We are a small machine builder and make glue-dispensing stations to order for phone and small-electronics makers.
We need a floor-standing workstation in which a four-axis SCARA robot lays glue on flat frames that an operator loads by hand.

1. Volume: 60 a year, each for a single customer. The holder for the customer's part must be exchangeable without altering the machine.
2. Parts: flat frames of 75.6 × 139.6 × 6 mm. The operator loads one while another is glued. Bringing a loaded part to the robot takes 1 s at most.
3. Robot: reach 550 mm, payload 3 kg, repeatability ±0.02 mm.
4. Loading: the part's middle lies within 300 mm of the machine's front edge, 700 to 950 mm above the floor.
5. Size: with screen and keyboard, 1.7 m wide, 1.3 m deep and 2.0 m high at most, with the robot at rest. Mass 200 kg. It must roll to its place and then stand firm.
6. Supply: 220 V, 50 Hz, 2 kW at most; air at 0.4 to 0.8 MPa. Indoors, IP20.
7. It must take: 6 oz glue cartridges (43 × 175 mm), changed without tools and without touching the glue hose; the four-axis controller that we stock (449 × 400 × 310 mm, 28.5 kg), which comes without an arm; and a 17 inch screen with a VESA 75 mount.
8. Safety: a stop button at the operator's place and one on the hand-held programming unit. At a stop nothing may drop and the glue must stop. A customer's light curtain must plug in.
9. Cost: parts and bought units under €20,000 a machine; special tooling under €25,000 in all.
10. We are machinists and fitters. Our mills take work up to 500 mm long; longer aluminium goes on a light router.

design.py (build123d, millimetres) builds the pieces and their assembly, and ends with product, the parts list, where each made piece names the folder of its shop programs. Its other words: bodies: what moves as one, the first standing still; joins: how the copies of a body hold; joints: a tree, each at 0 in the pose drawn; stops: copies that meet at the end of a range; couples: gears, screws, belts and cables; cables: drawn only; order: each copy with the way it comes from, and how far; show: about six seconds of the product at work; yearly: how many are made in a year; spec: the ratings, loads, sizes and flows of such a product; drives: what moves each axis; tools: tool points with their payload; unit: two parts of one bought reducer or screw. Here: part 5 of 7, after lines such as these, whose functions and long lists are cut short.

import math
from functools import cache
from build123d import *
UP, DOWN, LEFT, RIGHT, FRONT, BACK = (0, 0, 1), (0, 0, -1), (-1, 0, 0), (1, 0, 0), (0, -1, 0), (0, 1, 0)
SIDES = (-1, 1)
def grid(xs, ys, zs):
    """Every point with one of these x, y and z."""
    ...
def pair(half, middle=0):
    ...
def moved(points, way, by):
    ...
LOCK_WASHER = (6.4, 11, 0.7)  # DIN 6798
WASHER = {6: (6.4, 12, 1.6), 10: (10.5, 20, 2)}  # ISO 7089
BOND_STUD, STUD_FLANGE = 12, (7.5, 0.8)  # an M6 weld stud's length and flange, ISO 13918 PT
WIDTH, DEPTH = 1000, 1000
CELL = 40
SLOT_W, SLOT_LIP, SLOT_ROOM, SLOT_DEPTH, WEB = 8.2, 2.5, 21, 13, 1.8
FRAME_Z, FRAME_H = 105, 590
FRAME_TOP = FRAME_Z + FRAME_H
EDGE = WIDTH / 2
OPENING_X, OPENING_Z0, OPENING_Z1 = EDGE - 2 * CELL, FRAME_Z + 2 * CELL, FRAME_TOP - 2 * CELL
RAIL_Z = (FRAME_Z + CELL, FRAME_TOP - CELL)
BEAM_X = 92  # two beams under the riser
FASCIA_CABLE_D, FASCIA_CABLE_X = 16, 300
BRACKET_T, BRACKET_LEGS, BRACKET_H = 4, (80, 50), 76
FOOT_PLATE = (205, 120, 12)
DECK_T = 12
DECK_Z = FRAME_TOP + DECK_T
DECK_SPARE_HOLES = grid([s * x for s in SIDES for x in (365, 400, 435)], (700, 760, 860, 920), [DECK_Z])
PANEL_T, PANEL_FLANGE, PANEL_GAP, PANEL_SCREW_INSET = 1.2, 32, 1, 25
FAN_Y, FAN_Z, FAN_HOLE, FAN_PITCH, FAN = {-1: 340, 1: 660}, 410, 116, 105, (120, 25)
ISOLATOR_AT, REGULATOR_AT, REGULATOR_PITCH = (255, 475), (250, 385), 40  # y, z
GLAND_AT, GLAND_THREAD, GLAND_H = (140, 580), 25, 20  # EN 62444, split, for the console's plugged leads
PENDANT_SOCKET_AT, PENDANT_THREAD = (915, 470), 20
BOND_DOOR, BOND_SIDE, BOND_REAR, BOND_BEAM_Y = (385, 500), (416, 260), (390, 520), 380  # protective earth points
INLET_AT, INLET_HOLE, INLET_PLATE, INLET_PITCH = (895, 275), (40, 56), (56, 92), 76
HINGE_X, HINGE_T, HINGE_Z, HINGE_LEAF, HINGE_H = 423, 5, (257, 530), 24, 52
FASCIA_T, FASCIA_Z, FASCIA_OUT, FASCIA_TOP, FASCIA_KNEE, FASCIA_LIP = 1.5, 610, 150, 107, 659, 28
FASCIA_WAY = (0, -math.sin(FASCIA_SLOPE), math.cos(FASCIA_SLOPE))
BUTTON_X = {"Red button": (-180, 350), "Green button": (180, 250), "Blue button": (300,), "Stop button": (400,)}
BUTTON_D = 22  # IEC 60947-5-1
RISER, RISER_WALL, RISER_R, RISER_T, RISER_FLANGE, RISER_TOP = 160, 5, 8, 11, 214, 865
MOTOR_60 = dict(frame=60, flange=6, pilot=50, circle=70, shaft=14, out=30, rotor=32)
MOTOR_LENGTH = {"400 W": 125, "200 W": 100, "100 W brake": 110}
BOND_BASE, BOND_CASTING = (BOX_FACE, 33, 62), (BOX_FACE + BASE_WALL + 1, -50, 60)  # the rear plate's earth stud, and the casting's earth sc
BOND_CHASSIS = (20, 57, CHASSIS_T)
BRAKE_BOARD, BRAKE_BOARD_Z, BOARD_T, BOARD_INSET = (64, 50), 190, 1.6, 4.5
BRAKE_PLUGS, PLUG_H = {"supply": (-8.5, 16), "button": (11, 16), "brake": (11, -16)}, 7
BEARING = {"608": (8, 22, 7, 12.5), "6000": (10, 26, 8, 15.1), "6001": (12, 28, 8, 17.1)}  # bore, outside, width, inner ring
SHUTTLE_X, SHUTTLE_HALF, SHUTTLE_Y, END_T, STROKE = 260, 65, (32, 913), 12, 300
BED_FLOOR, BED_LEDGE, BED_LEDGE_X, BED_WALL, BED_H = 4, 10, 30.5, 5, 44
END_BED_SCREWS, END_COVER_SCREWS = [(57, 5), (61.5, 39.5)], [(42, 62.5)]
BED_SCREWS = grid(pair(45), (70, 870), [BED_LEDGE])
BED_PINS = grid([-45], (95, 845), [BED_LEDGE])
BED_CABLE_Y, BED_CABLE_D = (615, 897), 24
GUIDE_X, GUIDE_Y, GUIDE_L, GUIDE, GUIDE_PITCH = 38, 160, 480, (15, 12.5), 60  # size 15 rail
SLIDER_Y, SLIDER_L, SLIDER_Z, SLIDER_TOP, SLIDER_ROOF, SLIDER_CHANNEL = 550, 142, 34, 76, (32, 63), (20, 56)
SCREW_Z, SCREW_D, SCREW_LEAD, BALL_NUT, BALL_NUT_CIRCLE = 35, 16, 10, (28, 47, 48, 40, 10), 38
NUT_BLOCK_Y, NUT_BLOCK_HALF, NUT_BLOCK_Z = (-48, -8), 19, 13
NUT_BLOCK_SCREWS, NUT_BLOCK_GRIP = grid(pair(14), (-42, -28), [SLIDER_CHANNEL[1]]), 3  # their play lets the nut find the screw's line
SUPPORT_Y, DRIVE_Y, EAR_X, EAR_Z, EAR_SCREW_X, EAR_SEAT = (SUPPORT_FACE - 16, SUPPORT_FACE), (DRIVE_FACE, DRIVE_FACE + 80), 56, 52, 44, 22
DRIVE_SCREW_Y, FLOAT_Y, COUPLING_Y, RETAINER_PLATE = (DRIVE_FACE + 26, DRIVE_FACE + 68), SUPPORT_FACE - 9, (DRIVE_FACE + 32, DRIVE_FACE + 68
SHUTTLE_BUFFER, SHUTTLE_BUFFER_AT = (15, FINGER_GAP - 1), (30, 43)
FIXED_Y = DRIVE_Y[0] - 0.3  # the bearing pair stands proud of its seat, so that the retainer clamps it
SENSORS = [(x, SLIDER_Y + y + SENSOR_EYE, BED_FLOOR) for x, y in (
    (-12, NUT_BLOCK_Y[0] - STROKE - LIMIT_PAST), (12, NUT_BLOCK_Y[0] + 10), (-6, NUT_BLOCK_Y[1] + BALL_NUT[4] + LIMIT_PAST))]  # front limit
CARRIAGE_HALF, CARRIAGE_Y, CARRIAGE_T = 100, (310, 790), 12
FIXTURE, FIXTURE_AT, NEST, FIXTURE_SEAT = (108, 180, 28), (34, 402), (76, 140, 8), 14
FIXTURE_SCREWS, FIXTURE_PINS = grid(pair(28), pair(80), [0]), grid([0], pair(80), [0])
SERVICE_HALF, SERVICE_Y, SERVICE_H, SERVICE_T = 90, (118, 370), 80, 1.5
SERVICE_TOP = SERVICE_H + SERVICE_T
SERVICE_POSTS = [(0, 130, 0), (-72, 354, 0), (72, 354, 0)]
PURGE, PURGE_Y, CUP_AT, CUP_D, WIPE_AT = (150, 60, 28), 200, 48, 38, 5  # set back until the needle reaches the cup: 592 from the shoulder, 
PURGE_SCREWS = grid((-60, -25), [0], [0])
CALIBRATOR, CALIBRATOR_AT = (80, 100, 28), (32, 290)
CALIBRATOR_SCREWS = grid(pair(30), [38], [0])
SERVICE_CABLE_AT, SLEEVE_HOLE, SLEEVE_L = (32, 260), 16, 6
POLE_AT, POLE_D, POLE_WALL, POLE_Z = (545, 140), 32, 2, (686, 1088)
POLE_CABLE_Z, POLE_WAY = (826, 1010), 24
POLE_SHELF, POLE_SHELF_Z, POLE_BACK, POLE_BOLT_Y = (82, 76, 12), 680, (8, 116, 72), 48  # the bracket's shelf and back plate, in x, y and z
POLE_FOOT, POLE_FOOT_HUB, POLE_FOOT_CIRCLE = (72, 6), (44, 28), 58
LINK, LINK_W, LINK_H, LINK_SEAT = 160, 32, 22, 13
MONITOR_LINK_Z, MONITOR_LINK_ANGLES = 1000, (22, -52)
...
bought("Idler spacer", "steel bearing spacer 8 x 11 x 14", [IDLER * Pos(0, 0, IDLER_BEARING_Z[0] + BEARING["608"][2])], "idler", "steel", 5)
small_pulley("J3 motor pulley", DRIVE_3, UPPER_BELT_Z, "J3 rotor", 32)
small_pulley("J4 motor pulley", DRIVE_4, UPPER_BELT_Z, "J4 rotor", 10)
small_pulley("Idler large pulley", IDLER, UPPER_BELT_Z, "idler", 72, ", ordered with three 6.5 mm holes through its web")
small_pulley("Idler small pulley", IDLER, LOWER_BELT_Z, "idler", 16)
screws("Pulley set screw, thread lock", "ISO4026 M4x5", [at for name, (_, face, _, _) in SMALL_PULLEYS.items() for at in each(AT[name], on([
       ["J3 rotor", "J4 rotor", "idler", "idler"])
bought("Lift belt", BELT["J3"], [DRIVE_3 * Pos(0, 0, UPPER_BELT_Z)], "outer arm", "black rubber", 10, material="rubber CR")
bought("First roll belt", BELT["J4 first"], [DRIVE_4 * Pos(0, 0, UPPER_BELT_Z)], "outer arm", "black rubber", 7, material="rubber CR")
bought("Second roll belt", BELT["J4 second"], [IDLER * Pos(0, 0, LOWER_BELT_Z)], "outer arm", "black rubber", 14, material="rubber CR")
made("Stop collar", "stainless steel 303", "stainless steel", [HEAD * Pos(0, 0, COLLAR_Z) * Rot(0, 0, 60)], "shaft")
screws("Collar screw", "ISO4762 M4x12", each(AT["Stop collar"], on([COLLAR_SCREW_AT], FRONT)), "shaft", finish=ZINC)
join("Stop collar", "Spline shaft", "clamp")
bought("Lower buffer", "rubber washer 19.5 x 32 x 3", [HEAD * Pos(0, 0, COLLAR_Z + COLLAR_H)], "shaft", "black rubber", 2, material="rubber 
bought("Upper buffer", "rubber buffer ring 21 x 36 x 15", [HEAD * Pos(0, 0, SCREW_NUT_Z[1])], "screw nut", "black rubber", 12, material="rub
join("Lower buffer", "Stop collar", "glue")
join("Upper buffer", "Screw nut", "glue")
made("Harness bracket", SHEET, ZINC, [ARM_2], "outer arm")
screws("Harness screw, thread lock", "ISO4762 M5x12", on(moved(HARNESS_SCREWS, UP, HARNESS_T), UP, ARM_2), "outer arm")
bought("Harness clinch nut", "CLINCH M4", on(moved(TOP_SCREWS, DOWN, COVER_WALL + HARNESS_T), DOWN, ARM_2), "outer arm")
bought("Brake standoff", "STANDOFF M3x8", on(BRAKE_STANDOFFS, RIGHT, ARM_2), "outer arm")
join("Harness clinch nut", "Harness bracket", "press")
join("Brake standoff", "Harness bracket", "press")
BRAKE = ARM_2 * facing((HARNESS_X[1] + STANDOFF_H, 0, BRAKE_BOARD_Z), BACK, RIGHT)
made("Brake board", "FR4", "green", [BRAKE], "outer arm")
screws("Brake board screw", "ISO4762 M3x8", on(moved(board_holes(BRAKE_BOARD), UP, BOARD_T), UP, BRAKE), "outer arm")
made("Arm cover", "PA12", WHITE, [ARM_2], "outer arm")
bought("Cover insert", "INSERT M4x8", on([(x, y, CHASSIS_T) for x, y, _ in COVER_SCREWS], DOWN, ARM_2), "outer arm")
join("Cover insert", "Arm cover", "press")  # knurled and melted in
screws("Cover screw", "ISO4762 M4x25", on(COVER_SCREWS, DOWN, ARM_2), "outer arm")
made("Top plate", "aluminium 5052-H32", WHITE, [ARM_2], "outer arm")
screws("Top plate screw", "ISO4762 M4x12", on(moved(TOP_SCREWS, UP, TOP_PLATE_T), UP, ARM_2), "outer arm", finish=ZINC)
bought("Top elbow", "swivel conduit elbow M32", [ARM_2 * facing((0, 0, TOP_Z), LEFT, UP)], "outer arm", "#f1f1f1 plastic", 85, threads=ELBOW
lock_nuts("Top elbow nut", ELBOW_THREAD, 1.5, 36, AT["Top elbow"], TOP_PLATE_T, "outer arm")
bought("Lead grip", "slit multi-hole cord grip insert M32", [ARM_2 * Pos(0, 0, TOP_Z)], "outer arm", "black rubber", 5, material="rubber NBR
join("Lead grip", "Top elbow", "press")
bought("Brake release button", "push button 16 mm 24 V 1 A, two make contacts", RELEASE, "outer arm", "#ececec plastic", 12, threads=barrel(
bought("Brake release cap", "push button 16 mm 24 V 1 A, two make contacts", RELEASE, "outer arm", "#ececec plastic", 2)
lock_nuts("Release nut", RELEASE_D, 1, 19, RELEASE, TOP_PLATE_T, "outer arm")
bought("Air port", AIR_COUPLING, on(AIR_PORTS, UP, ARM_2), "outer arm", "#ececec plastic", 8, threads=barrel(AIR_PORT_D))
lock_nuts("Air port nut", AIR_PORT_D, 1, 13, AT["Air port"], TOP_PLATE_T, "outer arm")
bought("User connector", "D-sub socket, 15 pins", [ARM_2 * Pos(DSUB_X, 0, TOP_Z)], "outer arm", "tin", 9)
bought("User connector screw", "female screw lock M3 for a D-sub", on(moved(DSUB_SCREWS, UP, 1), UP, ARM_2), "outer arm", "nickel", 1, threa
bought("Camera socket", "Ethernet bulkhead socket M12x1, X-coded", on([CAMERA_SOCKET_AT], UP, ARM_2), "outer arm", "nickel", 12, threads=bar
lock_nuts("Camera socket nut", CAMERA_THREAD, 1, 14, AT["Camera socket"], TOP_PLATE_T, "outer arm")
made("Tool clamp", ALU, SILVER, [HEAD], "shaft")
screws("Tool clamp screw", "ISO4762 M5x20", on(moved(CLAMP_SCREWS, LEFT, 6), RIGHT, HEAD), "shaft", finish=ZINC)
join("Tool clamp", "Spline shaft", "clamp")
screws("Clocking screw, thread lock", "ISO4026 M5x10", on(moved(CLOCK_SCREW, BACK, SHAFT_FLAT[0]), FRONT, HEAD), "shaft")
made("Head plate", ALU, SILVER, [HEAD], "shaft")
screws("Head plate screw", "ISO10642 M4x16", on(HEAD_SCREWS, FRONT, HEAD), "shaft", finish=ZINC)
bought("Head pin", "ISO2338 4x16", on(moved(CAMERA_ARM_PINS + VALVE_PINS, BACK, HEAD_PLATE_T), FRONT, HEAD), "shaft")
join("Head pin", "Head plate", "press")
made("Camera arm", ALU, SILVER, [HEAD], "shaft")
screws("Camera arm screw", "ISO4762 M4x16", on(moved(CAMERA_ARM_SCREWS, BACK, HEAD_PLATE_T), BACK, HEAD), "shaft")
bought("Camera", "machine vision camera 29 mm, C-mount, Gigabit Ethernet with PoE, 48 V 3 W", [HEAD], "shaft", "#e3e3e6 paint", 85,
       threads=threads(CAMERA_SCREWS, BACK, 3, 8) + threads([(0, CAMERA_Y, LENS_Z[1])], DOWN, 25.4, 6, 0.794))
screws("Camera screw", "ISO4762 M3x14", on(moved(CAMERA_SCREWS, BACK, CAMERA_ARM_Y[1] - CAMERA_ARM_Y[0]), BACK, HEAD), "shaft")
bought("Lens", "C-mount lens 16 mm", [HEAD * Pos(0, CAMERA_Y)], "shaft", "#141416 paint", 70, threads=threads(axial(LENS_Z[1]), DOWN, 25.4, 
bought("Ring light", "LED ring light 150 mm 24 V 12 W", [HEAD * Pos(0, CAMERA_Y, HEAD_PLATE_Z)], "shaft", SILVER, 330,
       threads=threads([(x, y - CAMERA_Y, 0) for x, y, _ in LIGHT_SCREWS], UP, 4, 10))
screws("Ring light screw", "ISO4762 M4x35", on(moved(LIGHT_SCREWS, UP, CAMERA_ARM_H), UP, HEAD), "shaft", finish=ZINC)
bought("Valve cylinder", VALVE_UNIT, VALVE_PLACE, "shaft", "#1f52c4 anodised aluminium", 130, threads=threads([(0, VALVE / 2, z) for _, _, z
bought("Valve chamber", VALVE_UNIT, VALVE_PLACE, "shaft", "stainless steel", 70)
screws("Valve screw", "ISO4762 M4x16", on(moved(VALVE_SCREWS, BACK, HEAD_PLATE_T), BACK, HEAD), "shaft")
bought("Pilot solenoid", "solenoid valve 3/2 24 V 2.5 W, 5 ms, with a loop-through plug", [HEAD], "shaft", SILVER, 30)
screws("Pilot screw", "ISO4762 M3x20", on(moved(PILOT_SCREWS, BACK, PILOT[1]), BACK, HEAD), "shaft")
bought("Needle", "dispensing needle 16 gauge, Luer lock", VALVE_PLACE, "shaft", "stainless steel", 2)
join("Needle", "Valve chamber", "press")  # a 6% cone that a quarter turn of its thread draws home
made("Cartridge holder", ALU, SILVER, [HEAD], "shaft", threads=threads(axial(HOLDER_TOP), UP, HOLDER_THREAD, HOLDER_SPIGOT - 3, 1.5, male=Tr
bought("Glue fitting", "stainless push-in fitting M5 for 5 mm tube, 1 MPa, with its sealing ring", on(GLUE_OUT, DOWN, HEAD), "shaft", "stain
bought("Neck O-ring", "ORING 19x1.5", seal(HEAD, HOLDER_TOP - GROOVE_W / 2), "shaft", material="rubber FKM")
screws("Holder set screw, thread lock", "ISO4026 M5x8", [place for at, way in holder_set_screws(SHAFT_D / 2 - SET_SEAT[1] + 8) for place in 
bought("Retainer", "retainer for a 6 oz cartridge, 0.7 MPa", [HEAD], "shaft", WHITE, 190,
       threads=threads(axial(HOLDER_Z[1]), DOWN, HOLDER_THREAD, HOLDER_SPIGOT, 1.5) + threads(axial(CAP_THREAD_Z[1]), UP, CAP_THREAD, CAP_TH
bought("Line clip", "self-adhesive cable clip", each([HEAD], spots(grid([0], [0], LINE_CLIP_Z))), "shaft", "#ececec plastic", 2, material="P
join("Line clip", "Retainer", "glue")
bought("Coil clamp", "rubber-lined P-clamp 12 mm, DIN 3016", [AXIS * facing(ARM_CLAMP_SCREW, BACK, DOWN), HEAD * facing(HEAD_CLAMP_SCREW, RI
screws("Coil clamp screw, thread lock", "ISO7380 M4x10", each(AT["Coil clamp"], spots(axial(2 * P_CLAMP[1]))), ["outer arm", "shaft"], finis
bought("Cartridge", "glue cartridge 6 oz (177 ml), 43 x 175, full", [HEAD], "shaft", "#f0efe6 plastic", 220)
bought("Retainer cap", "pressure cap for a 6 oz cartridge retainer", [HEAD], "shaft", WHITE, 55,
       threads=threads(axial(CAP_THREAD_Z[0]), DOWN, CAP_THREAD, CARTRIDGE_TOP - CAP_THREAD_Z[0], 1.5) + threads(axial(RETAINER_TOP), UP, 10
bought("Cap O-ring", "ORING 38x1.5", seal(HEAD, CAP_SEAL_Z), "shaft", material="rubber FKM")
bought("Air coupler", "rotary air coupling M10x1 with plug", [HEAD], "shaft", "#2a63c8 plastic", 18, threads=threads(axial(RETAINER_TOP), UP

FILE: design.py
bought("Air plug", "rotary air coupling M10x1 with plug", [HEAD], "shaft", "#45473f paint", 12)

# ---- Shuttles
SHUTTLES = [Pos(s * SHUTTLE_X, 0, DECK_Z) for s in SIDES]
SLIDERS = each(SHUTTLES, [Pos(0, SLIDER_Y)])
SCREW_AXES = each(SHUTTLES, [Pos(0, 0, SCREW_Z)])
CARRIAGES, SPINDLES = ["left carriage", "right carriage"], ["left screw", "right screw"]
BALL_SCREW, SERVO_S = "ball screw 16 x 10 with flanged nut", "AC servo motor 200 W 0.64 N m, 60 mm, with absolute encoder"
made("Shuttle bed", PROFILE, SILVER, SHUTTLES)
bought("Bed sleeve", "rubber cable sleeve 24 x 16", each(SHUTTLES, spots(grid([0], BED_CABLE_Y, [BED_FLOOR]))), finish="black rubber", grams=3, material="rubber NBR")
join("Bed sleeve", "Shuttle bed", "press")
screws("Bed screw", "ISO4762 M6x20", each(SHUTTLES, on(BED_SCREWS, UP)))
bought("Bed pin", "ISO2338 6x20", each(SHUTTLES, on(moved(BED_PINS, DOWN, 20), UP)))
join("Bed pin", "Deck", "press")
bought("Guide rail", "profile rail size 15, 480 long", each(SHUTTLES, spots(grid(pair(GUIDE_X), [GUIDE_Y], [BED_LEDGE]))), finish="steel", grams=595)
screws("Guide screw", "ISO4762 M4x14", each(SHUTTLES, on(moved(GUIDE_SCREWS, UP, GUIDE[1] - 5.3), UP)))
bought("Guide block", "guide block size 15 with wipers", each(SLIDERS, spots(BLOCKS)), CARRIAGES, "steel", 150, threads=threads(BLOCK_HOLES, UP, 4, 7))
made("Slider", ALU, SILVER, SLIDERS, CARRIAGES)
screws("Guide block screw", "ISO4762 M4x14", each(SLIDERS, on(BLOCK_SCREWS, UP)), CARRIAGES)
made("Nut block", ALU, SILVER, SLIDERS, CARRIAGES)
screws("Nut block screw, thread lock", "ISO4762 M4x10", each(SLIDERS, on(moved(NUT_BLOCK_SCREWS, UP, NUT_BLOCK_GRIP), UP)), CARRIAGES)
bought("Ball nut", BALL_SCREW, each(SLIDERS, [Pos(0, NUT_BLOCK_Y[1], SCREW_Z)]), CARRIAGES, "steel", 230)
screws("Ball nut screw", "ISO4762 M5x20", each(SLIDERS, on(round_screw(BALL_NUT_CIRCLE, NUT_BLOCK_Y[1] + BALL_NUT[4]), BACK)), CARRIAGES)
bought("Ball screw", BALL_SCREW, SCREW_AXES, SPINDLES, "steel", 790, threads=threads([(0, LOCK_Y + 14, 0)], BACK, 12, 14, 1, male=True))
made("Support block", ALU, SILVER, SHUTTLES)
made("Drive block", ALU, SILVER, SHUTTLES)

screws("Bearing block screw", "ISO4762 M5x20", each(SHUTTLES, on(SUPPORT_SCREWS + DRIVE_SCREWS, UP)))
FLOATING, FIXED = each(SCREW_AXES, on([(0, FLOAT_Y, 0)], BACK)), each(SCREW_AXES, on(grid([0], (LOCK_Y - BEARING["6001"][2], FIXED_Y), [0]), BACK))
PAIRED = "angular contact ball bearing 7001, 12 x 28 x 8"
bought("Floating inner ring", "BEARING 6000", FLOATING, SPINDLES)
bought("Floating outer ring", "BEARING 6000", FLOATING)
bought("Fixed inner ring", PAIRED, FIXED, SPINDLES, "steel", 7)
bought("Fixed outer ring", PAIRED, FIXED, finish="steel", grams=15)
join("Floating inner ring", "Ball screw", "press")
made("Bearing retainer", STEEL, ZINC, each(SHUTTLES, [Pos(0, FIXED_Y)]))
screws("Retainer screw, thread lock", "ISO7380 M4x10", each(AT["Bearing retainer"], on(round_screw(RETAINER_CIRCLE, -RETAINER_PLATE[1]), FRONT)))
bought("Bearing nut", "bearing lock nut M12x1", each(SCREW_AXES, on([(0, LOCK_Y, 0)], BACK)), SPINDLES, "blackened steel", 14, threads=threads(O, DOWN, 12, 13, 1))
bought("Coupling", "clamp coupling 30 mm, bores 10 and 14, 4 N m", SCREW_AXES, SPINDLES, SILVER, 50)
SHUTTLE_MOTORS = each(SCREW_AXES, [facing((0, DRIVE_Y[1], 0), RIGHT, FRONT)])
bought("Shuttle motor", SERVO_S, each(SHUTTLE_MOTORS, [Rot(0, 0, 90)]), finish="#26272a paint", grams=720)
bought("Shuttle rotor", SERVO_S, SHUTTLE_MOTORS, SPINDLES, "steel", 260)
join("Coupling", "Ball screw", "clamp")
join("Coupling", "Shuttle rotor", "clamp")
screws("Shuttle motor screw", "ISO4762 M4x14", each(SHUTTLE_MOTORS, on(motor_holes(MOTOR_60, -MOTOR_60["flange"]), DOWN)))
bought("Shuttle buffer", "rubber buffer 15 x 25, M4 stud", each(SHUTTLES, on(both_sides([SHUTTLE_BUFFER_AT], SUPPORT_Y[1]), BACK) + on(both_sides([SHUTTLE_BUFFER_AT], DRIVE_Y[0]), FRONT)),
       "frame", "black rubber", 8, material="rubber NBR", threads=threads(O, UP, 4, 7, male=True))
bought("Shuttle sensor", "inductive home and limit sensor 24 V, 4 mm range", each(SHUTTLES, spots(SENSORS)), finish="#e0a81e plastic", grams=12)
screws("Sensor screw", "ISO4762 M3x8", each(SHUTTLES, on(moved(SENSOR_SCREWS, UP, 4.5), UP)))
made("End plate", ALU, SILVER, each(SHUTTLES, [Pos(0, SHUTTLE_Y[0]), Pos(0, SHUTTLE_Y[1]) * Rot(0, 0, 180)]))
made("Shuttle cover", PROFILE, "#aba6a0 anodised aluminium", SHUTTLES)
screws("End plate screw", "ISO4762 M3x14", each(AT["End plate"], on(both_sides(END_BED_SCREWS, 3.5 - END_T), FRONT)), finish=ZINC)
screws("Shuttle cover screw", "ISO4762 M3x14", each(AT["End plate"], on(both_sides(END_COVER_SCREWS, 3.5 - END_T), FRONT)), finish=ZINC)
made("Carriage plate", ALU, "#b9b9bb anodised aluminium", SHUTTLES, CARRIAGES)
screws("Carriage screw", "ISO10642 M5x20", each(SHUTTLES, on(CARRIAGE_SCREWS, UP)), CARRIAGES, finish=ZINC)
FIXTURES = [shuttle * Pos(*on_carriage(O, s)[0]) for shuttle, s in zip(SHUTTLES, SIDES)]
made("Fixture", "phenolic laminate", "#e07a38 plastic", FIXTURES, CARRIAGES)
screws("Fixture screw", "ISO4762 M4x20", each(FIXTURES, on(moved(FIXTURE_SCREWS, UP, FIXTURE_SEAT), UP)), CARRIAGES)
bought("Fixture pin", "ISO2338 6x20", each(FIXTURES, on(moved(FIXTURE_PINS, DOWN, CARRIAGE_T), UP)), CARRIAGES)
join("Fixture pin", "Carriage plate", "press")
bought("Workpiece", "phone frame to be glued", each(FIXTURES, [Pos(0, 0, FIXTURE[2] - NEST[2])]), CARRIAGES, "#2f2d2b plastic", 40, prop=True)
join("Workpiece", "Fixture", "rests")

# ---- Service block
SERVICE = Pos(0, 0, DECK_Z + SERVICE_TOP)
made("Service housing", SHEET, LIGHT, [SERVICE * Rot(0, 180, 0)])
bought("Service spacer", "hexagon spacer M5 x 80, male and female", on(moved(SERVICE_POSTS, UP, DECK_Z), UP), finish=ZINC, grams=52,
       threads=threads(O, UP, 5, 9, male=True) + threads(axial(SERVICE_H), UP, 5, 12))
screws("Service screw, thread lock", "ISO7380 M5x10", on(SERVICE_POSTS, UP, SERVICE), finish=ZINC)
made("Purge block", "acetal (POM)", "#f4f4f4 plastic", [SERVICE * Pos(0, PURGE_Y)])
bought("Purge cup", "disposable purge cup 38 mm", each(AT["Purge block"], [Pos(CUP_AT, 0, 4)]), finish="#5a2430 plastic", grams=4)
join("Purge cup", "Purge block", "rests")
bought("Nozzle calibrator", "optical nozzle calibration sensor 24 V", [SERVICE * Pos(*CALIBRATOR_AT)], finish="#f0f0f0 paint", grams=260, threads=threads(CALIBRATOR_SCREWS, DOWN, 4, 10))
screws("Service unit screw", "ISO7380 M4x10", each(AT["Purge block"], on(moved(PURGE_SCREWS, DOWN, SERVICE_T), DOWN)) + each(AT["Nozzle calibrator"], on(moved(CALIBRATOR_SCREWS, DOWN, SERVICE_T), DOWN)))

# ---- Console
POLE_BASE, SCREEN_PLACE = Pos(*POLE_AT, POLE_SHELF_Z), [Pos(MONITOR_PIVOTS[2][0], 0)]
made("Pole bracket", ALU, SILVER, HERE)
screws("Pole bracket screw, thread lock", "ISO7380 M8x20", on(POLE_BRACKET_SCREWS, RIGHT), finish=ZINC)
made("Pole foot", ALU, SILVER, [POLE_BASE])
screws("Pole bolt", "socket head cap screw, class 8.8, threaded up to the head, M6x50", on(moved(POLE_BOLTS, UP, POLE_FOOT[1]), UP), finish=ZINC, grams=11, threads=threads(O, UP, 6, 50, male=True))
bought("Pole nut", "ISO4032 M6", on(moved(POLE_BOLTS, DOWN, POLE_SHELF[2]), DOWN))
made("Pole", STEEL, LIGHT, [Pos(*POLE_AT, POLE_Z[0])])
screws("Pole set screw, thread lock", "ISO4026 M6x6", [place for at, way in POLE_SET_SCREWS for place in on([at], way, POLE_BASE)])
bought("Pole sleeve", "rubber cable sleeve 24 x 19", on([(*POLE_AT, POLE_SHELF_Z - POLE_SHELF[2])], DOWN), finish="black rubber", grams=3, material="rubber NBR")
join("Pole sleeve", "Pole bracket", "press")
bought("Small sleeve", "rubber cable sleeve 16 x 6", each(AT["Pole"], on(POLE_HOLES, RIGHT)) + [Pos(*SERVICE_CABLE_AT, DECK_Z)], finish="#c9c9c9 plastic", grams=1, material="rubber NBR")
JOINS += [[sleeve, lined, "press"] for sleeve, lined in zip(copies("Small sleeve"), ("Pole-1", "Pole-1", "Deck-1"))]
bought("Pole plug", "tube plug 32 mm", [Pos(*POLE_AT, POLE_Z[1])], finish="#d8d8da plastic", grams=6, material="TPE")
join("Pole plug", "Pole", "press")
made("Pole collar", ALU, SILVER, [Pos(*POLE_AT, z) for z in (TRAY_LINK_Z, MONITOR_LINK_Z)])
screws("Pole collar screw", "ISO4762 M6x20", each(AT["Pole collar"], on([POLE_CLAMP_SCREW], FRONT)), finish=ZINC)
join("Pole collar", "Pole", "clamp")
made("Console link", ALU, "#b4b4b6 anodised aluminium", [
    Pos(*TRAY_PIVOTS[0], TRAY_LINK_Z) * Rot(0, 0, TRAY_LINK_ANGLES[0]), Pos(*MONITOR_PIVOTS[0], MONITOR_LINK_Z) * Rot(0, 0, MONITOR_LINK_ANGLES[0]),
    Pos(*TRAY_PIVOTS[1], TRAY_LINK_Z + LINK_H) * Rot(0, 0, TRAY_LINK_ANGLES[1]), Pos(*MONITOR_PIVOTS[1], MONITOR_LINK_Z) * Rot(0, 0, MONITOR_LINK_ANGLES[1]) * OVER])
made("Tray seat", ALU, "#48484a anodised aluminium", [Pos(*TRAY_PIVOTS[2], TRAY_SEAT_Z)])
screws("Pivot screw, thread lock", "ISO4762 M8x25", each(AT["Console link"] + AT["Tray seat"], on(axial(LINK_SEAT), UP)), finish=ZINC)
made("Monitor bracket", STEEL, "#2a2a2c paint", SCREEN_PLACE)
screws("Monitor pivot screw, thread lock", "ISO7380 M8x16", on([(*MONITOR_PIVOTS[2], MONITOR_LINK_Z + VESA_T)], UP))
bought("Monitor", "LCD monitor 17 inch, USB-C 20 V 18 W, VESA 75", SCREEN_PLACE, finish="#5d5d60 plastic", grams=1700, threads=threads(VESA_HOLES, BACK, 4, 10))
bought("Screen", "LCD monitor 17 inch, USB-C 20 V 18 W, VESA 75", SCREEN_PLACE, finish="#1c1c1e plastic", grams=700)
screws("Monitor screw", "ISO7380 M4x10", each(SCREEN_PLACE, on(moved(VESA_HOLES, BACK, VESA_T), BACK)))
made("Keyboard tray", "aluminium 5052-H32", "#2a2a2c paint", [Pos(0, 0, TRAY_Z)])
screws("Keyboard tray screw, thread lock", "ISO7380 M4x10", on(moved(TRAY_SCREWS, UP, TRAY_Z), UP))
bought("Tray edge trim", "self-gripping rubber edge trim for 3 mm sheet, 60 long", [Pos(KEYBOARD_LEAD_X, TRAY_Y[1] - TRAY_T / 2, TRAY_Z + TRAY_RIM)], finish="black rubber", grams=2, material="rubber EPDM")
join("Tray edge trim", "Keyboard tray", "clamp")
bought("Keyboard", "compact keyboard with a USB-C lead and a port for the mouse", [Pos(*KEYBOARD_AT, TRAY_Z + TRAY_T)], finish="#303032 plastic", grams=420)
bought("Mouse", "USB mouse", [Pos(*MOUSE_AT, TRAY_Z + TRAY_T)], finish="#303032 plastic", grams=85)
join("Keyboard", "Keyboard tray", "rests")
join("Mouse", "Keyboard tray", "rests")
made("Pendant holder", SHEET, LIGHT, [Pos(0, 0, PENDANT_Z - PENDANT_T)])
screws("Pendant holder screw, thread lock", "ISO7380 M6x12", on(PENDANT_SCREWS, RIGHT), finish=ZINC)
bought("Teach pendant", "teach pendant 24 V with emergency stop and enabling switch, on a 2 m spiral lead", [Pos(EDGE + 7 + PENDANT[0] / 2, PENDANT_Y, PENDANT_Z)], finish="#262628 plastic", grams=1000)
join("Teach pendant", "Pendant holder", "rests")

# ---- Protective earth: a stud of its own on each door and painted panel, and a screw in the deck, the frame, the outer arm and the base; all faces are masked
BONDS = {"Left door-1": on([(-BOND_DOOR[0], PANEL_T, BOND_DOOR[1])], BACK), "Right door-1": on([(BOND_DOOR[0], PANEL_T, BOND_DOOR[1])], BACK),
         **{panel: on([(along_side(s, BOND_SIDE[0]), PANEL_T, BOND_SIDE[1])], BACK, WALL[s]) for panel, s in (("Left panel-1", -1), ("Right panel-1", 1))},
         "Rear panel-1": on([(BOND_REAR[0], DEPTH, BOND_REAR[1])], FRONT), "Rear plate-1": on([BOND_BASE], RIGHT, BASE)}
STUDS, STUD_BODIES = [at for at, in BONDS.values()], [BODY[panel] for panel in BONDS]
BOND_SEATS, ON_WASHER = on([(*DECK_SPARE_HOLES[-8][:2], FRAME_TOP), (BEAM_X, BOND_BEAM_Y, OPENING_Z1)], DOWN), [Pos(0, 0, LOCK_WASHER[2])]
bought("Bonding stud", "weld stud M6 x 12, ISO 13918", STUDS, STUD_BODIES, "steel", 3, material=STEEL, threads=threads(axial(BOND_STUD), UP, 6, BOND_STUD - STUD_FLANGE[1], male=True))
JOINS += [[stud, panel, "weld"] for stud, panel in zip(copies("Bonding stud"), BONDS)]  # capacitor discharge, before coating
ON_STUDS = each(STUDS, [Pos(0, 0, STUD_FLANGE[1])]) + on([EARTH], FRONT)
bought("Earth lock washer", "serrated lock washer DIN 6798 A 6.4", ON_STUDS + BOND_SEATS + on([BOND_CHASSIS], UP, ARM_2) + on([BOND_CASTING], LEFT, BASE),
       STUD_BODIES + 3 * ["frame"] + ["outer arm", "frame"], ZINC, 0.4)
bought("Earth nut", "ISO4032 M6", each(ON_STUDS, ON_WASHER), STUD_BODIES + ["frame"])
screws("Deck earth screw", "ISO7380 M6x12", each(BOND_SEATS[:1], ON_WASHER))
screws("Frame earth screw", "ISO7380 M6x12", each(BOND_SEATS[1:], ON_WASHER))
screws("Chassis earth screw", "ISO7380 M6x12", each(on([BOND_CHASSIS], UP, ARM_2), ON_WASHER), "outer arm")
screws("Base earth screw", "ISO7380 M6x12", each(on([BOND_CASTING], LEFT, BASE), ON_WASHER))

# ---- A T-nut lies in the profile's slot behind each of these screws, past what the screw grips
MEMBERS = {copy: (at, length) for name, length in (("Post", FRAME_H), ("Cross rail", 2 * OPENING_X), ("Fascia rail", 2 * OPENING_X), ("Side rail", DEPTH - 2 * CELL))
           for copy, at in zip(copies(name), AT[name])}
SLOT_NUTS = {member: [] for member in MEMBERS}


def slot_nuts(name, grips):
    places = []
    for screw in (at * Pos(0, 0, -grip) for piece, grip in grips.items() for at in AT[piece]):
        for member, (at, length) in MEMBERS.items():
            x, y, z = spot(at.inverse() * screw, (0, 0, -5))
            if abs(x) < CELL and abs(y) < CELL / 2 and 0 < z < length:
                places.append(facing(screw.position, heading(at), heading(screw)))
                SLOT_NUTS[member].append(f"{name}-{len(places)}")
    return places


bought("T-nut M8", "T-slot nut M8 with spring ball, for 8 mm slots", slot_nuts("T-nut M8", {
    "Lower frame screw, thread lock": BRACKET_T, "Upper frame screw, thread lock": BRACKET_T, "Rail foot screw": FOOT_PLATE[2], "Deck rail screw": DECK_T, "Riser bolt": RISER_T + DECK_T, "Pole bracket screw, thread lock": POLE_BACK[0]}),
    finish=ZINC, grams=14, threads=threads(axial(-SLOT_LIP), UP, 8, 7.5))
bought("T-nut M6", "T-slot nut M6 with spring ball, for 8 mm slots", slot_nuts("T-nut M6", {
    "Panel foot screw, thread lock": PANEL_T, "Panel head screw, thread lock": PANEL_T + WASHER[6][2], "Rear panel screw, thread lock": PANEL_T, "Frame earth screw": LOCK_WASHER[2],
    "Hinge post screw": HINGE_T, "Catch screw": 3, "Fascia tray screw, thread lock": FASCIA_T, "Mount head screw, thread lock": MOUNT_T, "Pendant holder screw, thread lock": PENDANT_T}),
    finish=ZINC, grams=15, threads=threads(axial(-SLOT_LIP), UP, 6, 7.5))


# ======== Order of assembly

def named(things):
    return [c for t in things for c in (copies(t) if t in AT else [t])]


def put(*things, way=UP, travel=60, frame=Location(), **more):
    """A step: all copies of the pieces, or the copies and groups, that are named."""
    return [{"put": named(things), "from": heading(frame, way), "travel": travel, **more}]


def first(*things):
    return [{"put": named(things)}]


def fit(*things, travel=None):
    """Screws, nuts and pins go in along their own axes, one step for each direction."""
    steps = {}
    for copy in named(things):
        name, _, number = copy.rpartition("-")
        way = tuple(c + 0.0 for c in heading(AT[name][int(number) - 1]))
        steps.setdefault((name, way), []).append(copy)
    return [{"put": some, "from": list(way), "travel": travel or SCREW_LENGTH.get(name, 12) + 2} for (name, way), some in steps.items()]


def carry(*things, path):
    """A step with several straight moves, from its place outward."""
    return [{"put": named(things), "path": [list(move) for move in path]}]


def group(name, *steps):
    return [{"group": name, "steps": [s for some in steps for s in some]}]


def loaded(member):
    """A profile with its T-nuts slid in from the end."""
    at, length = MEMBERS[member]
    return group(member, first(member), put(*SLOT_NUTS[member], travel=length + 20, frame=at))


def joint_drive(n, adapter, frame):
    """Motor, adapter and reducer, joined on the bench."""
    return group(f"J{n} drive", first(adapter), put(f"Motor O-ring-{n}", frame=frame, travel=10), put(f"J{n} motor", f"J{n} rotor", frame=frame), fit(f"J{n} motor screw"),
                 put(f"J{n} adapter O-ring", way=DOWN, frame=frame, travel=20), put(f"J{n} circular spline", f"J{n} flexspline", f"J{n} wave generator", way=DOWN, frame=frame),
                 fit(f"J{n} adapter screw", travel=30), fit(f"J{n} generator screw, thread lock", travel=40), put(f"Output O-ring-{n}", way=DOWN, frame=frame, travel=10))


def small_drive(n):
    k = n - 3
    return group(f"J{n} drive", first(f"Motor plate-{k + 1}"), put(f"J{n} motor", f"J{n} rotor"), fit(*copies("Small motor screw", k, 2), travel=120),
                 put(f"J{n} motor pulley", way=DOWN, travel=30), fit(f"Pulley set screw, thread lock-{k + 1}"))


def into_belt(n, frame, slack):
    """A motor's pulley drops into the wide part of its belt's loop, and is drawn back until the belt is taut."""
    return carry(f"@J{n} drive", path=[heading(frame, (slack, 0, 0)), (0, 0, 60)])


def shuttle_drive(k):
    """The ball screw with its bearings, blocks and motor. The floating bearing is pressed on first, with the bare screw's other end on the anvil; the nut block's bore passes over it."""
    own = lambda name: copies(name, k, 2)
    bearings = [put(*rings, way=FRONT, travel=30) for rings in zip(own("Fixed inner ring"), own("Fixed outer ring"))]
    screw = group(f"shuttle screw {k + 1}", first(*own("Ball screw"), *own("Ball nut")), put(*own("Floating inner ring"), *own("Floating outer ring"), way=FRONT, travel=20))
    return screw + group(f"shuttle drive {k + 1}", first(*own("Drive block")), *bearings, put(*own("Bearing retainer"), way=FRONT, travel=20), fit(*own("Retainer screw, thread lock")),
                         put(f"@shuttle screw {k + 1}", way=FRONT, travel=70), put(*own("Bearing nut"), way=BACK, travel=80), put(*own("Coupling"), way=BACK),
                         put(*own("Shuttle motor"), *own("Shuttle rotor"), way=BACK), fit(*own("Shuttle motor screw"), travel=110), put(*own("Nut block"), way=FRONT, travel=440),
                         fit(*own("Ball nut screw")), put(*own("Support block"), way=FRONT, travel=30), fit(*own("Shuttle buffer")))


def bonded(panel):
    """A sheet with its earth stud welded on."""
    n = list(BONDS).index(f"{panel}-1") + 1
    return first(panel) + fit(f"Bonding stud-{n}", f"Earth lock washer-{n}", f"Earth nut-{n}", travel=16)


def door(k):
    own, name = lambda piece: copies(piece, k, 2), ("Left door", "Right door")[k]
    return group(DOORS[k], bonded(name), fit(*own("Door clinch nut")), put(*own("Door handle"), way=FRONT, travel=30), put(*own("Door leaf"), *own("Frame leaf"), way=FRONT, travel=20),
                 fit(*own("Hinge door screw")))


def brackets(numbers):
    return [step for n in numbers for step in put(f"Corner bracket-{n}", way=(1, 1, 0), travel=30, frame=AT["Corner bracket"][n - 1])]


ORDER = [step for steps in (
    # The lower frame, on its feet
    *(loaded(member) for member in MEMBERS),
    first("@Cross rail-2"), put("@Post-1", way=LEFT), put("@Post-3", way=RIGHT), put("@Side rail-1", "@Side rail-2", way=BACK), put("@Post-2", "@Post-4", way=BACK), put("@Cross rail-1", way=BACK),
    brackets(range(1, 5)), fit("Lower frame screw, thread lock"),
    put("Foot plate", way=DOWN, travel=20), fit("Post foot screw", "Rail foot screw"), put("Caster fork", "Caster wheel", way=DOWN, travel=5), fit("Caster screw, thread lock"),
    *(group(f"foot {n}", first(f"Levelling foot-{n}", f"Foot pad-{n}"), put(f"Foot lock nut-{n}")) for n in range(1, 5)), put(*(f"@foot {n}" for n in range(1, 5)), way=DOWN, travel=30),
    # Floor, switchgear and controller
    group("floor", first("Floor"), fit("Floor clinch nut")), put("@floor", travel=620), fit("Floor screw, thread lock"),
    group("switchgear", first("Mounting plate"), put("Driver standoff", "Edge trim", way=FRONT, travel=12), put("DIN rail", *PLATE_UNITS, "Driver board", way=FRONT), fit("Switchgear screw", "Driver board screw", "Earth stud"),
          fit("Earth lock washer-7", "Earth nut-7", travel=20), *(put(copy, way=RIGHT, travel=700) for name in DIN_UNITS for copy in copies(name))),
    put("@switchgear", travel=620), carry("Mount foot screw, thread lock", path=[(0, 0, 14), (0, 40, 0), (0, 0, 620)]), put("Arm controller", travel=620), fit("Controller screw, thread lock"),
    # The upper frame, panels and deck
    put("@Side rail-3", "@Side rail-4", "@Cross rail-3", "@Fascia rail-1", travel=90), put("@Side rail-5", "@Side rail-6", travel=90), brackets(range(5, 13)), fit("Upper frame screw, thread lock", "Mount head screw, thread lock"),
    fit("Earth lock washer-9", "Frame earth screw"),
    group("left wall", bonded("Left panel"), put(*copies("Panel shim", 0, 2), travel=5), put("Fan-1", way=RIGHT, travel=20), fit(*copies("Fan screw, thread lock", 0, 2))),
    group("right wall", bonded("Right panel"), put("Recess", way=LEFT, travel=20), put(*copies("Panel shim", 1, 2), travel=5), put("Fan-2", way=LEFT, travel=20), fit(*copies("Fan screw, thread lock", 1, 2)),
          put("Mains inlet", "Filter regulator", "Hose grommet", way=RIGHT, travel=110), put("Isolator", "Isolator knob", "Mode switch", "Mode key", "Guard socket", "Guard plug", way=RIGHT, travel=150),
          fit("Side tapping screw", "Cable gland", "Gland nut", "Pendant socket", "Pendant socket nut"), fit("Isolator nut", "Mode switch nut", "Guard socket nut", "Air regulator", "Regulator nut", travel=60)),
    put("@left wall", way=LEFT), put("@right wall", way=RIGHT, travel=160),
    *(carry(*copies(f"Panel {end} screw, thread lock", k, 2), path=[(0, 0, out), heading(wall, (0, 60, 0)), (0, 0, 620)]) for k, wall in enumerate(WALL.values()) for end, out in (("foot", 30), ("head", -30))),
    put("Door catch", travel=20), fit("Catch screw"),
    group("deck", first("Deck"), fit("Earth lock washer-8", "Deck earth screw", "Deck sleeve", "Small sleeve-3")), put("@deck"), fit("Deck post screw", "Deck rail screw"),
    group("rear wall", bonded("Rear panel")), put("@rear wall", way=BACK), fit("Rear panel screw, thread lock"),
    # Shuttles
    put("Shuttle bed"), fit("Bed screw"), fit("Bed pin", "Bed sleeve", travel=22), put("Guide rail", "Shuttle sensor"), fit("Guide screw", "Sensor screw"), carry("Guide block", path=[(0, 170, 0), (0, 0, 80)]),
    shuttle_drive(0), shuttle_drive(1), put("@shuttle drive 1", "@shuttle drive 2", travel=80), fit("Bearing block screw"), put("Slider"), fit("Guide block screw", "Nut block screw, thread lock"),
    put("End plate", travel=80), fit("End plate screw"), put("Shuttle cover"), fit("Shuttle cover screw"),
    *(group(f"carriage {k + 1}", first(f"Carriage plate-{k + 1}"), fit(*copies("Fixture pin", k, 2))) for k in range(2)),
    # Riser and base
    group("riser", first("Riser flange"), put("Riser tube"), put("Riser top"), fit("Base pin")), put("@riser"), fit("Riser bolt"), fit("Riser pin", travel=22),
    group("rear plate", bonded("Rear plate"), fit("Base socket", "Socket nut", "Signal socket", "Signal socket nut", "Base air port", "Base air port nut", "Base elbow", "Base elbow nut"),
          put("Backup battery", "Measuring unit", way=RIGHT), fit("Battery screw")),
    joint_drive(1, "Shoulder adapter", UNIT_1),
    group("base", first("Base"), put("@J1 drive", travel=200), fit("J1 reducer screw", "Earth lock washer-11", "Base earth screw"), put("@rear plate", way=LEFT, travel=80), fit("Rear plate screw, thread lock", "Lug pin"), put("Calibration lug", way=RIGHT, travel=20),
          put("Stop block"), fit("Lug screw", "Stop block screw"), fit("Stop pin-1", travel=18)),
    put("@base"), fit("Base washer", "Base bolt"),
    # Outer arm. Each belt is laid on and tensioned by the slots before the screws in those slots are driven home.
    joint_drive(2, "Elbow adapter", UNIT_2), small_drive(3), small_drive(4),
    # The lower bearing is pressed onto the shaft by its inner ring, then into the housing by its outer ring. The upper one is pressed on by its inner ring, with the shaft's head on the anvil.
    group("idler spindle", first("Idler shaft"), put("Idler inner ring-1", "Idler outer ring-1", travel=90), put("Idler spacer", travel=90)),
    group("idler", first("Idler housing"), put("@idler spindle", way=DOWN, travel=100), put("Idler inner ring-2", "Idler outer ring-2", travel=70), put("Idler small pulley"), fit("Pulley set screw, thread lock-4")),
    group("lift", first("Spline shaft", "Screw nut", "Screw nut ring"), put("Nut bridge", way=DOWN, travel=220), fit("Screw ring screw"), put("Lift pulley", way=DOWN, travel=200),
          fit("Lift pulley screw, thread lock"), put("Upper buffer", travel=240), put("Lift belt", way=DOWN, travel=200)),
    group("harness", first("Harness bracket"), fit("Harness clinch nut", "Brake standoff"), put("Brake board", frame=BRAKE, travel=20), fit("Brake board screw")),
    group("cover", first("Arm cover"), fit("Cover insert", travel=40)),
    group("top plate", first("Top plate"), put("Brake release button", "Brake release cap"), fit("Top elbow", "Air port", "User connector", "User connector screw", "Top elbow nut", "Air port nut"),
          fit("Camera socket", "Camera socket nut"), fit("Release nut", travel=40),
          put("Lead grip", way=DOWN, travel=15)),
    group("outer arm", first("Chassis"), fit("Bridge pin", "Earth lock washer-10", "Chassis earth screw"), fit("Stop pin-2", travel=18), put("@J2 drive"), fit("J2 reducer screw"), put("Spline nut", "Spline nut ring"), fit("Spline ring screw"),
          put("Roll pulley", travel=20), fit("Roll pulley screw, thread lock"), put("@idler"), put("Second roll belt", in_place="wound"), fit("Idler screw"), fit("Motor spacer"),
          put("Idler large pulley", travel=30), fit("Pulley set screw, thread lock-3"), put("First roll belt", travel=30), put("@lift", travel=220), fit("Bridge screw"),
          into_belt(4, DRIVE_4, 12), into_belt(3, DRIVE_3, 36), fit("Motor plate screw, thread lock", travel=130), put("@harness", travel=120), fit("Harness screw, thread lock"),
          put("@cover", travel=400), fit("Cover screw", travel=35), put("@top plate"), fit("Top plate screw")),
    put("Inner arm"), fit("J1 output screw"), put("Shoulder cap", travel=10), fit("Shoulder cap screw"),
    put("@outer arm"), fit("J2 output screw", travel=70), put("Belly plate", way=DOWN, travel=20), fit("Belly screw, thread lock"),
    # Head and cartridge
    put("Lower buffer", way=DOWN, travel=80), put("Stop collar", way=DOWN, travel=80), fit("Collar screw"), put("Tool clamp", way=DOWN), fit("Clocking screw, thread lock", "Tool clamp screw"),
    group("camera", first("Camera arm"), put("Camera", way=FRONT, frame=HEAD, travel=20), fit("Camera screw"), put("Lens", way=DOWN), put("Ring light", way=DOWN, travel=20), fit("Ring light screw")),
    group("valve", first("Valve chamber", "Valve cylinder"), put("Needle", way=DOWN, travel=20)),
    group("head", first("Head plate"), fit("Head pin"), put("@valve", way=FRONT, frame=HEAD), fit("Valve screw"), put("Pilot solenoid", way=BACK, frame=HEAD, travel=20), fit("Pilot screw")),
    put("@head", way=FRONT, frame=HEAD), fit("Head plate screw"), put("@camera", way=FRONT, frame=HEAD), fit("Camera arm screw"),
    group("holder", first("Cartridge holder"), fit("Glue fitting", travel=40), put("Neck O-ring", travel=10)), put("@holder"), fit("Holder set screw, thread lock"),
    put("Retainer"), put("Line clip", way=BACK, frame=HEAD, travel=20), put("Cartridge", travel=200),
    group("cap", first("Retainer cap"), put("Cap O-ring", way=DOWN, travel=30), put("Air coupler", "Air plug")), put("@cap"),
    fit("Coil clamp", "Coil clamp screw, thread lock"),
    # Carriages, service block, fascia, doors and console
    put("@carriage 1", "@carriage 2", travel=30), fit("Carriage screw"), put("Fixture", travel=20), fit("Fixture screw", travel=45), put("Workpiece", travel=20),
    group("service block", first("Service housing"), put("Purge block", "Nozzle calibrator"), fit("Service unit screw"), put("Purge cup")),
    fit("Service spacer"), put("@service block", travel=90), fit("Service screw, thread lock"),
    group("fascia tray", first("Fascia tray"), put("Fascia rib", way=FRONT, travel=150), fit("Tray clinch nut")), put("@fascia tray", way=FRONT), fit("Fascia tray screw, thread lock"), fit("Rail sleeve", travel=45),
    group("fascia", first("Fascia"), put("Fascia end-1", way=LEFT), put("Fascia end-2", way=RIGHT),
          *(put(f"{kind} button", f"{kind} cap", way=FASCIA_WAY) for kind in ("Red", "Green", "Blue", "Stop")), fit("Button nut", travel=48)),
    put("@fascia", way=FRONT, travel=170), fit("Fascia screw, thread lock"),
    door(0), door(1), put(*(f"@{name}" for name in DOORS), way=FRONT, travel=200), fit("Hinge post screw"),
    put("Pole bracket", "Pendant holder", way=RIGHT), fit("Pole bracket screw, thread lock", "Pendant holder screw, thread lock"), put("Teach pendant", travel=220), put("Pole foot"), fit("Pole sleeve", "Pole bolt"), fit("Pole nut", travel=50),
    put("Pole"), fit("Pole set screw, thread lock"), put("Pole collar-1", travel=400), put("Pole collar-2", travel=140), fit("Pole collar screw", "Small sleeve-1", "Small sleeve-2"), put("Pole plug"),
    put("Console link-1", "Console link-2"), fit("Pivot screw, thread lock-1", "Pivot screw, thread lock-2", travel=40), put("Console link-3"), put("Console link-4", way=DOWN), fit("Pivot screw, thread lock-3", "Pivot screw, thread lock-4", travel=40),
    put("Tray seat"), fit("Pivot screw, thread lock-5", travel=40), put("Keyboard tray"), fit("Keyboard tray screw, thread lock"), put("Tray edge trim", travel=10), put("Keyboard", "Mouse"),
    put("Monitor bracket"), fit("Monitor pivot screw, thread lock"), put("Monitor", "Screen", way=FRONT), fit("Monitor screw"),
) for step in steps]


# ======== Cables and hoses
# Their lugs, plugs, ties and ducts are left out

CABLES, BEND = [], 3.2  # bend radius in diameters
MAINS, SIGNAL, MOTOR, LOW, EARTHED, AIR, CLEAR_TUBE = "black rubber", "#8b8d90 plastic", "#e0761c plastic", "#24408e plastic", "#9ab52a plastic", "#3f8fe0 plastic", "clear"
WIRE_D, POLES = 1.6, ((-1.2, "#c01c20 plastic"), (1.2, LOW))  # single wires, plus beside minus


def via(body, frame, *corners):
    """Corners of a cable's way: (x, y, z), or (x, y, z, bend radius)."""
    return [(body, Vector(spot(frame, c[:3])), c[3:]) for c in corners]


def fixed(*corners):
    return via("frame", Location(), *corners)


def cable(d, finish, *runs):
    """Straight runs from corner to corner, joined by bends; from one run to the next it arches freely."""
    through = []
    for corners in runs:
        ways = [(b[1] - a[1]).normalized() for a, b in zip(corners, corners[1:])]
        through.append((*corners[0][:2], ways[0]))
        for (body, at, radius), a, b in zip(corners[1:], ways, ways[1:]):
            lead = (radius[0] if radius else BEND * d) * math.tan(math.radians(a.get_angle(b)) / 2)
            through += [(body, at - a * lead, a), (body, at + b * lead, b)]
        through.append((*corners[-1][:2], ways[-1]))
    apart = [p for p, q in zip(through, through[1:]) if (p[1] - q[1]).length > 1] + through[-1:]
    CABLES.append({"d": d, "finish": finish, "through": [[body, [round(c, 2) for c in at], [round(c, 4) for c in way]] for body, at, way in apart]})


def terminal(name, across=0, k=0, row=0):
    """Under a unit on the rail, or on top of one on the plate; rows count toward the doors."""
    if name in DIN_UNITS:
        xs, _, h, _ = DIN_UNITS[name]
        return (xs[k] + across, MOUNT_Y - DIN_H - 10 - 12 * row, DIN_Z - h / 2)
    xs, _, h, _ = PLATE_UNITS[name]
    return (xs[k] + across, MOUNT_Y - 20 - 24 * row, PLATE_UNIT_Z + h / 2)


def strip_way(number):
    return terminal("Terminal strip", -45 + 10 * (number // 2), row=number % 2)


def drop(end, lane):
    """From a terminal to the level at which its cable runs across."""
    return fixed(end, (*end[:2], lane))


def wire(d, finish, a, b, lane):
    cable(d, finish, drop(a, lane) + drop(b, lane)[::-1])


def plug(frame, at, out):
    """Out of a keyed plug on a board."""
    return [spot(frame, (*at, BOARD_T)), spot(frame, (*at, BOARD_T + PLUG_H + out))]


def window(end, across, z, behind=60):
    """From a terminal through the mounting plate's window."""
    return drop(end, z) + fixed((across, end[1], z), (across, MOUNT_Y + behind, z))


def port(name, d, x, z, aside=0):
    """From above the controller, down in front of it and straight into the plug on one of its sockets."""
    face, y, level = spot(CABINET, moved(CONTROLLER_PORTS, FRONT, PORT_L)[("mains", "safety", "signals", "network", "pendant", "resolvers", "power").index(name)])
    out = face + PLUG_L + BEND * d
    return fixed((x, y + aside, z), (out, y + aside, z), (out, y + aside, level), (face, y + aside, level))


def to_controller(d, finish, end, across, z, name, aside=0):
    cable(d, finish, window(end, across, z)[:-1] + port(name, d, across, z, aside))


def motor_plug(name, body, edge, reach, k=0):
    """Into a motor's plug from behind."""
    power = {"J2 motor": "200 W", "Shuttle motor": "200 W"}[name]
    y, z = -motor_of(power)["frame"] / 2 - 4, 8 - MOTOR_LENGTH[power]
    return via(body, AT[name][k], (edge, y, z - reach), (edge, y, z))


# Mains: inlet, isolator, breaker, filter, terminal strip, and from there to the controller and, through a breaker each, to the power supply and the drives
INLET_BACK, ISOLATOR_BACK = spot(AT["Mains inlet"][0], (0, 34, 0)), spot(ISOLATOR_PLACE[0], (0, 0, -50))
LEAD_X = ISOLATOR_BACK[0] + 20
cable(9, MAINS, fixed(INLET_BACK, (LEAD_X, *INLET_BACK[1:]), (LEAD_X, ISOLATOR_AT[0], INLET_AT[1]), (LEAD_X, ISOLATOR_AT[0], ISOLATOR_AT[1] - BUTTON_D / 2 + 1)))
BREAKER_IN = terminal("Breaker", -9, row=2)
cable(9, MAINS, fixed(ISOLATOR_BACK, (300, *ISOLATOR_BACK[1:]), (200, ISOLATOR_AT[0], 440), (BREAKER_IN[0], ISOLATOR_AT[0], 440)) + drop(BREAKER_IN, 440)[::-1])
wire(8, MAINS, terminal("Breaker", 9, row=2), terminal("Mains filter", -12), 412)
wire(8, MAINS, terminal("Mains filter", 12), strip_way(0), 380)
wire(8, MAINS, strip_way(2), terminal("Branch breaker", -9, 1), 392)
wire(6, MAINS, terminal("Branch breaker", 9, 1, 1), terminal("Power supply", -20), 436)
wire(8, MAINS, strip_way(4), terminal("Branch breaker", -9), 402)
wire(6, MAINS, terminal("Branch breaker", 9, row=2), terminal("Contactor", -18, row=2), 464)
wire(6, MAINS, terminal("Contactor", -10, row=2), terminal("Contactor", -10, 1, 2), 474)
for k in range(2):
    wire(6, MAINS, terminal("Contactor", 10 * k, 1, 3 + k), terminal("Servo drive", -10, k, 2), 372 + 12 * k)
to_controller(8, MAINS, strip_way(1), 40, 446, "mains")

# Earth: from the inlet to the stud, on to the terminal strip, and from its upper side to each panel, door, the deck and the frame
EARTH_D, INLET_EARTH = 3.4, moved([INLET_BACK], DOWN, 18)[0]
cable(EARTH_D, EARTHED, fixed(INLET_EARTH, (430, *INLET_EARTH[1:]), (430, MOUNT_Y - 10, INLET_EARTH[2]), (430, MOUNT_Y - 10, EARTH[2]), (EARTH[0] + 3, MOUNT_Y - 10, EARTH[2])))
cable(EARTH_D, EARTHED, drop(strip_way(6), EARTH[2]) + fixed((EARTH[0] - 3, MOUNT_Y - 10, EARTH[2])))
STUD_TIP = {panel: spot(at, (0, 0, BOND_STUD)) for panel, (at,) in BONDS.items()}


def bond(number, lane, x, corners):
    """An earth lead from the top of the strip, across the cabinet at one level to x, and on."""
    way = moved([strip_way(number)], UP, DIN_UNITS["Terminal strip"][2])[0]
    cable(EARTH_D, EARTHED, drop(way, lane) + fixed((x, way[1], lane)) + corners)

for number, lane, body, panel in ((8, 609, DOORS[0], "Left door-1"), (19, 600, DOORS[1], "Right door-1")):
    x, y, z = STUD_TIP[panel]
    bond(number, lane, x, fixed((x, 100, lane), (x, 100, z - 80)) + via(body, Location(), (x, 45, z - 80), (x, 45, z), (x, y, z)))  # the loop lets the door swing
for number, lane, side, panel in ((17, 609, -1, "Left panel-1"), (16, 596, 1, "Right panel-1")):
    bond(number, lane, side * 445, fixed((side * 445, *STUD_TIP[panel][1:]), STUD_TIP[panel]))
bond(14, 604, BOND_REAR[0], fixed((BOND_REAR[0], 940, 604), (BOND_REAR[0], 940, BOND_REAR[1]), STUD_TIP["Rear panel-1"]))
for number, lane, seat in zip((12, 10), (600, 592), BOND_SEATS):
    x, y, z = spot(seat, (0, 0, 4))
    bond(number, lane, x, fixed((x, y, lane), (x, y, z)))

# 24 V, controls and the stop circuit
wire(5, LOW, terminal("Power supply", 20, row=1), strip_way(3), 428)
wire(4, LOW, strip_way(5), terminal("PLC", 68, row=1), 478)
wire(4, LOW, strip_way(7), terminal("Safety relay", -6, row=1), 436)
wire(4, LOW, strip_way(9), terminal("Vision computer", 60), 368)
for k in range(2):
    wire(3, LOW, terminal("Safety relay", 6 * k, row=3 + k), terminal("Contactor", 16, k, 1), 462 + 6 * k)
    wire(4, SIGNAL, terminal("Safety relay", -6, row=4 + k), terminal("Servo drive", 10, k, 2), 396 + 8 * k)
    wire(5, SIGNAL, terminal("PLC", -52 + 8 * k, row=3), terminal("Servo drive", 0, k, 3), 412 + 8 * k)
to_controller(5, SIGNAL, terminal("Safety relay", 4), -44, 455, "safety", 4)  # the relay stops the arm
to_controller(5, SIGNAL, terminal("Safety relay", -16), -53, 455, "safety", -4)  # the pendant's stop button opens the relay
to_controller(4, LOW, terminal("Safety relay", -6, row=2), -40, 467, "safety", -10)  # the brakes' supply, out through the delayed contacts and back
MODE_BACK, GUARD_BACK, MODE_END = spot(MODE_PLACE[0], (0, 0, -50)), spot(GUARD_PLACE[0], (0, 0, -12)), terminal("Guard relay", 16, row=5)
wire(4, LOW, strip_way(18), terminal("Guard relay", 10), 470)
wire(7, SIGNAL, terminal("Guard relay", -16, row=4), terminal("Safety relay", 6, row=2), 424)  # the contacts of both relays, in series, and the reset
wire(3, SIGNAL, terminal("Guard relay", -16, row=2), terminal("PLC", 62, row=2), 468)  # its signal contact, and the mode
to_controller(5, SIGNAL, terminal("Guard relay", 0, row=3), 20, 444, "safety", 10)  # the pendant's enabling switch, and the mode
cable(7, SIGNAL, fixed(MODE_BACK, (MODE_END[0], *MODE_BACK[1:])) + drop(MODE_END, MODE_BACK[2])[::-1])
cable(5, SIGNAL, fixed(GUARD_BACK, (MODE_BACK[0] + 10, *GUARD_BACK[1:]), (MODE_BACK[0] + 10, MODE_BACK[1], MODE_BACK[2] - BUTTON_D / 2 + 1)))
wire(3, SIGNAL, terminal("Safety relay", 16, row=4), terminal("PLC", -36, row=1), 450)  # its signal contact
to_controller(6, SIGNAL, terminal("PLC", 0), 28, 462, "signals")
to_controller(5, SIGNAL, terminal("Vision computer", -60, row=1), -16, 443, "network")
for side, number in zip(SIDES, (11, 13)):
    for off, finish in POLES:
        fan, way = (side * (EDGE - PANEL_T - FAN[1]), FAN_Y[side] - side * 50, FAN_Z + 42 + off), moved([strip_way(number)], BACK, off)[0]
        cable(WIRE_D, finish, fixed(fan, (side * 400, *fan[1:]), (side * 400, way[1], fan[2])) + drop(way, fan[2])[::-1])
SUPPLY, COMMANDS = plug(DRIVER, DRIVER_PLUGS["supply"], 30), plug(DRIVER, DRIVER_PLUGS["commands"], 42)
wire(4, LOW, strip_way(15), terminal("Safety relay", 16, row=1), 420)  # through the relays to the driver board and the dump valves
cable(4, LOW, fixed(*SUPPLY, (*SUPPLY[1][:2], 360)) + drop(terminal("Safety relay", 16, row=2), 360)[::-1])
cable(4, SIGNAL, fixed(*COMMANDS, (*COMMANDS[1][:2], terminal("PLC")[2])))
COIL, SECOND_COIL = (spot(valve, (0, -48, -22)) for valve in ON_PLATE["Solenoid valve"])
cable(3, LOW, fixed(*moved([COIL, (COIL[0], 372, COIL[2]), (SECOND_COIL[0], 372, COIL[2]), SECOND_COIL], DOWN, 4)))
cable(3, LOW, drop(terminal("Safety relay", 16, row=5), 352) + fixed((COIL[0], 362, 352), (COIL[0], 362, COIL[2]), COIL))
cable(4, SIGNAL, fixed((*SERVICE_CABLE_AT, DECK_Z + SERVICE_TOP), (*SERVICE_CABLE_AT, 472)) + drop(terminal("PLC", SERVICE_CABLE_AT[0] - terminal("PLC")[0], row=3), 472)[::-1])


def button_back(x, deep=45, across=0):
    return moved([(x + across, *ALL_BUTTONS[0][1:])], FASCIA_WAY, -deep)[0]


# The stop button and the blue reset button each have a lead to the safety relay
RESET_X = BUTTON_X["Blue button"][0]
for d, across, up, level, x, end in ((5, 2.6, -1.5, 444, BUTTON_X["Stop button"][0], terminal("Safety relay", 6, row=5)), (3, 0, 3.2, 430, RESET_X, terminal("Safety relay", -16, row=5)),
                                     (5, -2.6, -1.5, 460, BUTTON_X["Green button"][0], terminal("PLC", 50, row=3))):
    lane, z = FASCIA_CABLE_X + across, RAIL_Z[1] + up
    cable(d, SIGNAL, drop(end, level) + fixed((end[0], 310, level), (lane, 310, level), (lane, 310, z), (lane, -30, z), *[(x, -30, z)] * (x != RESET_X), button_back(x, 80), button_back(x)))
ROW = sorted(BUTTON_X["Red button"] + BUTTON_X["Green button"])
for a, b in zip(ROW, ROW[1:]):
    past_reset = moved([button_back(RESET_X - 14, 36), button_back(RESET_X + 14, 36)], DOWN, 22) * (a < RESET_X < b)
    cable(4, SIGNAL, fixed(button_back(a, 36, BUTTON_D / 2 - 1), *past_reset, button_back(b, 36, 1 - BUTTON_D / 2)))

# Shuttles: motor and encoder leads, and three sensors each
for k, (side, shuttle) in enumerate(zip(SIDES, SHUTTLES)):
    for edge, finish in ((-4, MOTOR), (4, SIGNAL)):
        lane, level, x = -34 + 16 * k + edge, MOUNT_WINDOW[1] + 1.5 * edge, side * SHUTTLE_X + edge
        start = window(terminal("Servo drive", 2.5 * edge, k, edge > 0), lane, level, 62)
        cable(6, finish, start + fixed((lane, MOUNT_Y + 62, 560 + edge), (x, BED_CABLE_Y[1], 560 + edge), (x, BED_CABLE_Y[1], DECK_Z + SCREW_Z + edge)) + motor_plug("Shuttle motor", "frame", edge, 30, k))
    for n, (x, y, z) in enumerate(SENSORS):
        track, hole_x, lane = (-24, 5, -5)[n], (-5.5, 5, -0.5)[n], 44 + 4 * n - 48 * (1 - k)
        floor = [(x, y + 14, z + 4), (x, y + 24, z + 4), (track, y + 50, z + 4), (track, BED_CABLE_Y[0] - 34, z + 4)] if n == 0 else [(x, y + 14, z + 4), (x, y + 24, z + 4)]
        down = via("frame", shuttle, *floor, (hole_x, BED_CABLE_Y[0], z + 4), (hole_x, BED_CABLE_Y[0], 580 - DECK_Z))
        cable(3, SIGNAL, down + fixed((lane, MOUNT_Y + 80, 580), (lane, MOUNT_Y + 80, 462)) + window(terminal("PLC", 10 + 6 * n + 18 * k, row=2), lane, 462, 60)[2::-1])

# Console and pendant. The USB-C plugs of monitor and keyboard, 12 x 7, pass the pole's sleeves.
PASS_Y, PASS_Z = GLAND_AT
OVER_TRIM, KEYBOARD_LEAD = grid([KEYBOARD_LEAD_X], (POLE_AT[1], TRAY_Y[1] - 10), POLE_CABLE_Z[:1]), (KEYBOARD_LEAD_X, KEYBOARD_AT[1] + KEYBOARD[1] / 2, TRAY_Z + 15)
for d, finish, offset, start, end in (
        (7, SIGNAL, -1.6, terminal("Vision computer", 30, row=1), [(*POLE_AT, POLE_CABLE_Z[1]), (700, POLE_AT[1], POLE_CABLE_Z[1]), (700, MONITOR_BACK, POLE_CABLE_Z[1])]),
        (3, MAINS, 3.6, terminal("Vision computer", 45, row=1), [(*POLE_AT, POLE_CABLE_Z[0]), *OVER_TRIM, KEYBOARD_LEAD])):
    y = PASS_Y + offset
    rise = [(POLE_AT[0], y, PASS_Z), (POLE_AT[0], y, POLE_Z[0]), (POLE_AT[0] - 8, y, end[0][2] - 60), (POLE_AT[0] - 8, y, end[0][2])]
    cable(d, finish, drop(start, 400) + fixed((start[0], y, 400), (start[0], y, PASS_Z), *rise, (end[1][0], y, end[1][2]), *end[2:]))
MOUSE_LEAD = (MOUSE_AT[0], MOUSE_AT[1] + MOUSE[1] / 2, TRAY_Z + 6)
cable(3, MAINS, fixed(MOUSE_LEAD, (MOUSE_AT[0], MOUSE_LEAD[1] + 12, MOUSE_LEAD[2] + 1), (KEYBOARD_AT[0] + KEYBOARD[0] / 2, MOUSE_LEAD[1] + 12, MOUSE_LEAD[2] + 2)))
SOCKET_Y, SOCKET_Z = PENDANT_SOCKET_AT

PENDANT_LEAD = spot(AT["Teach pendant"][0], (0, PENDANT[1] / 2, 70))
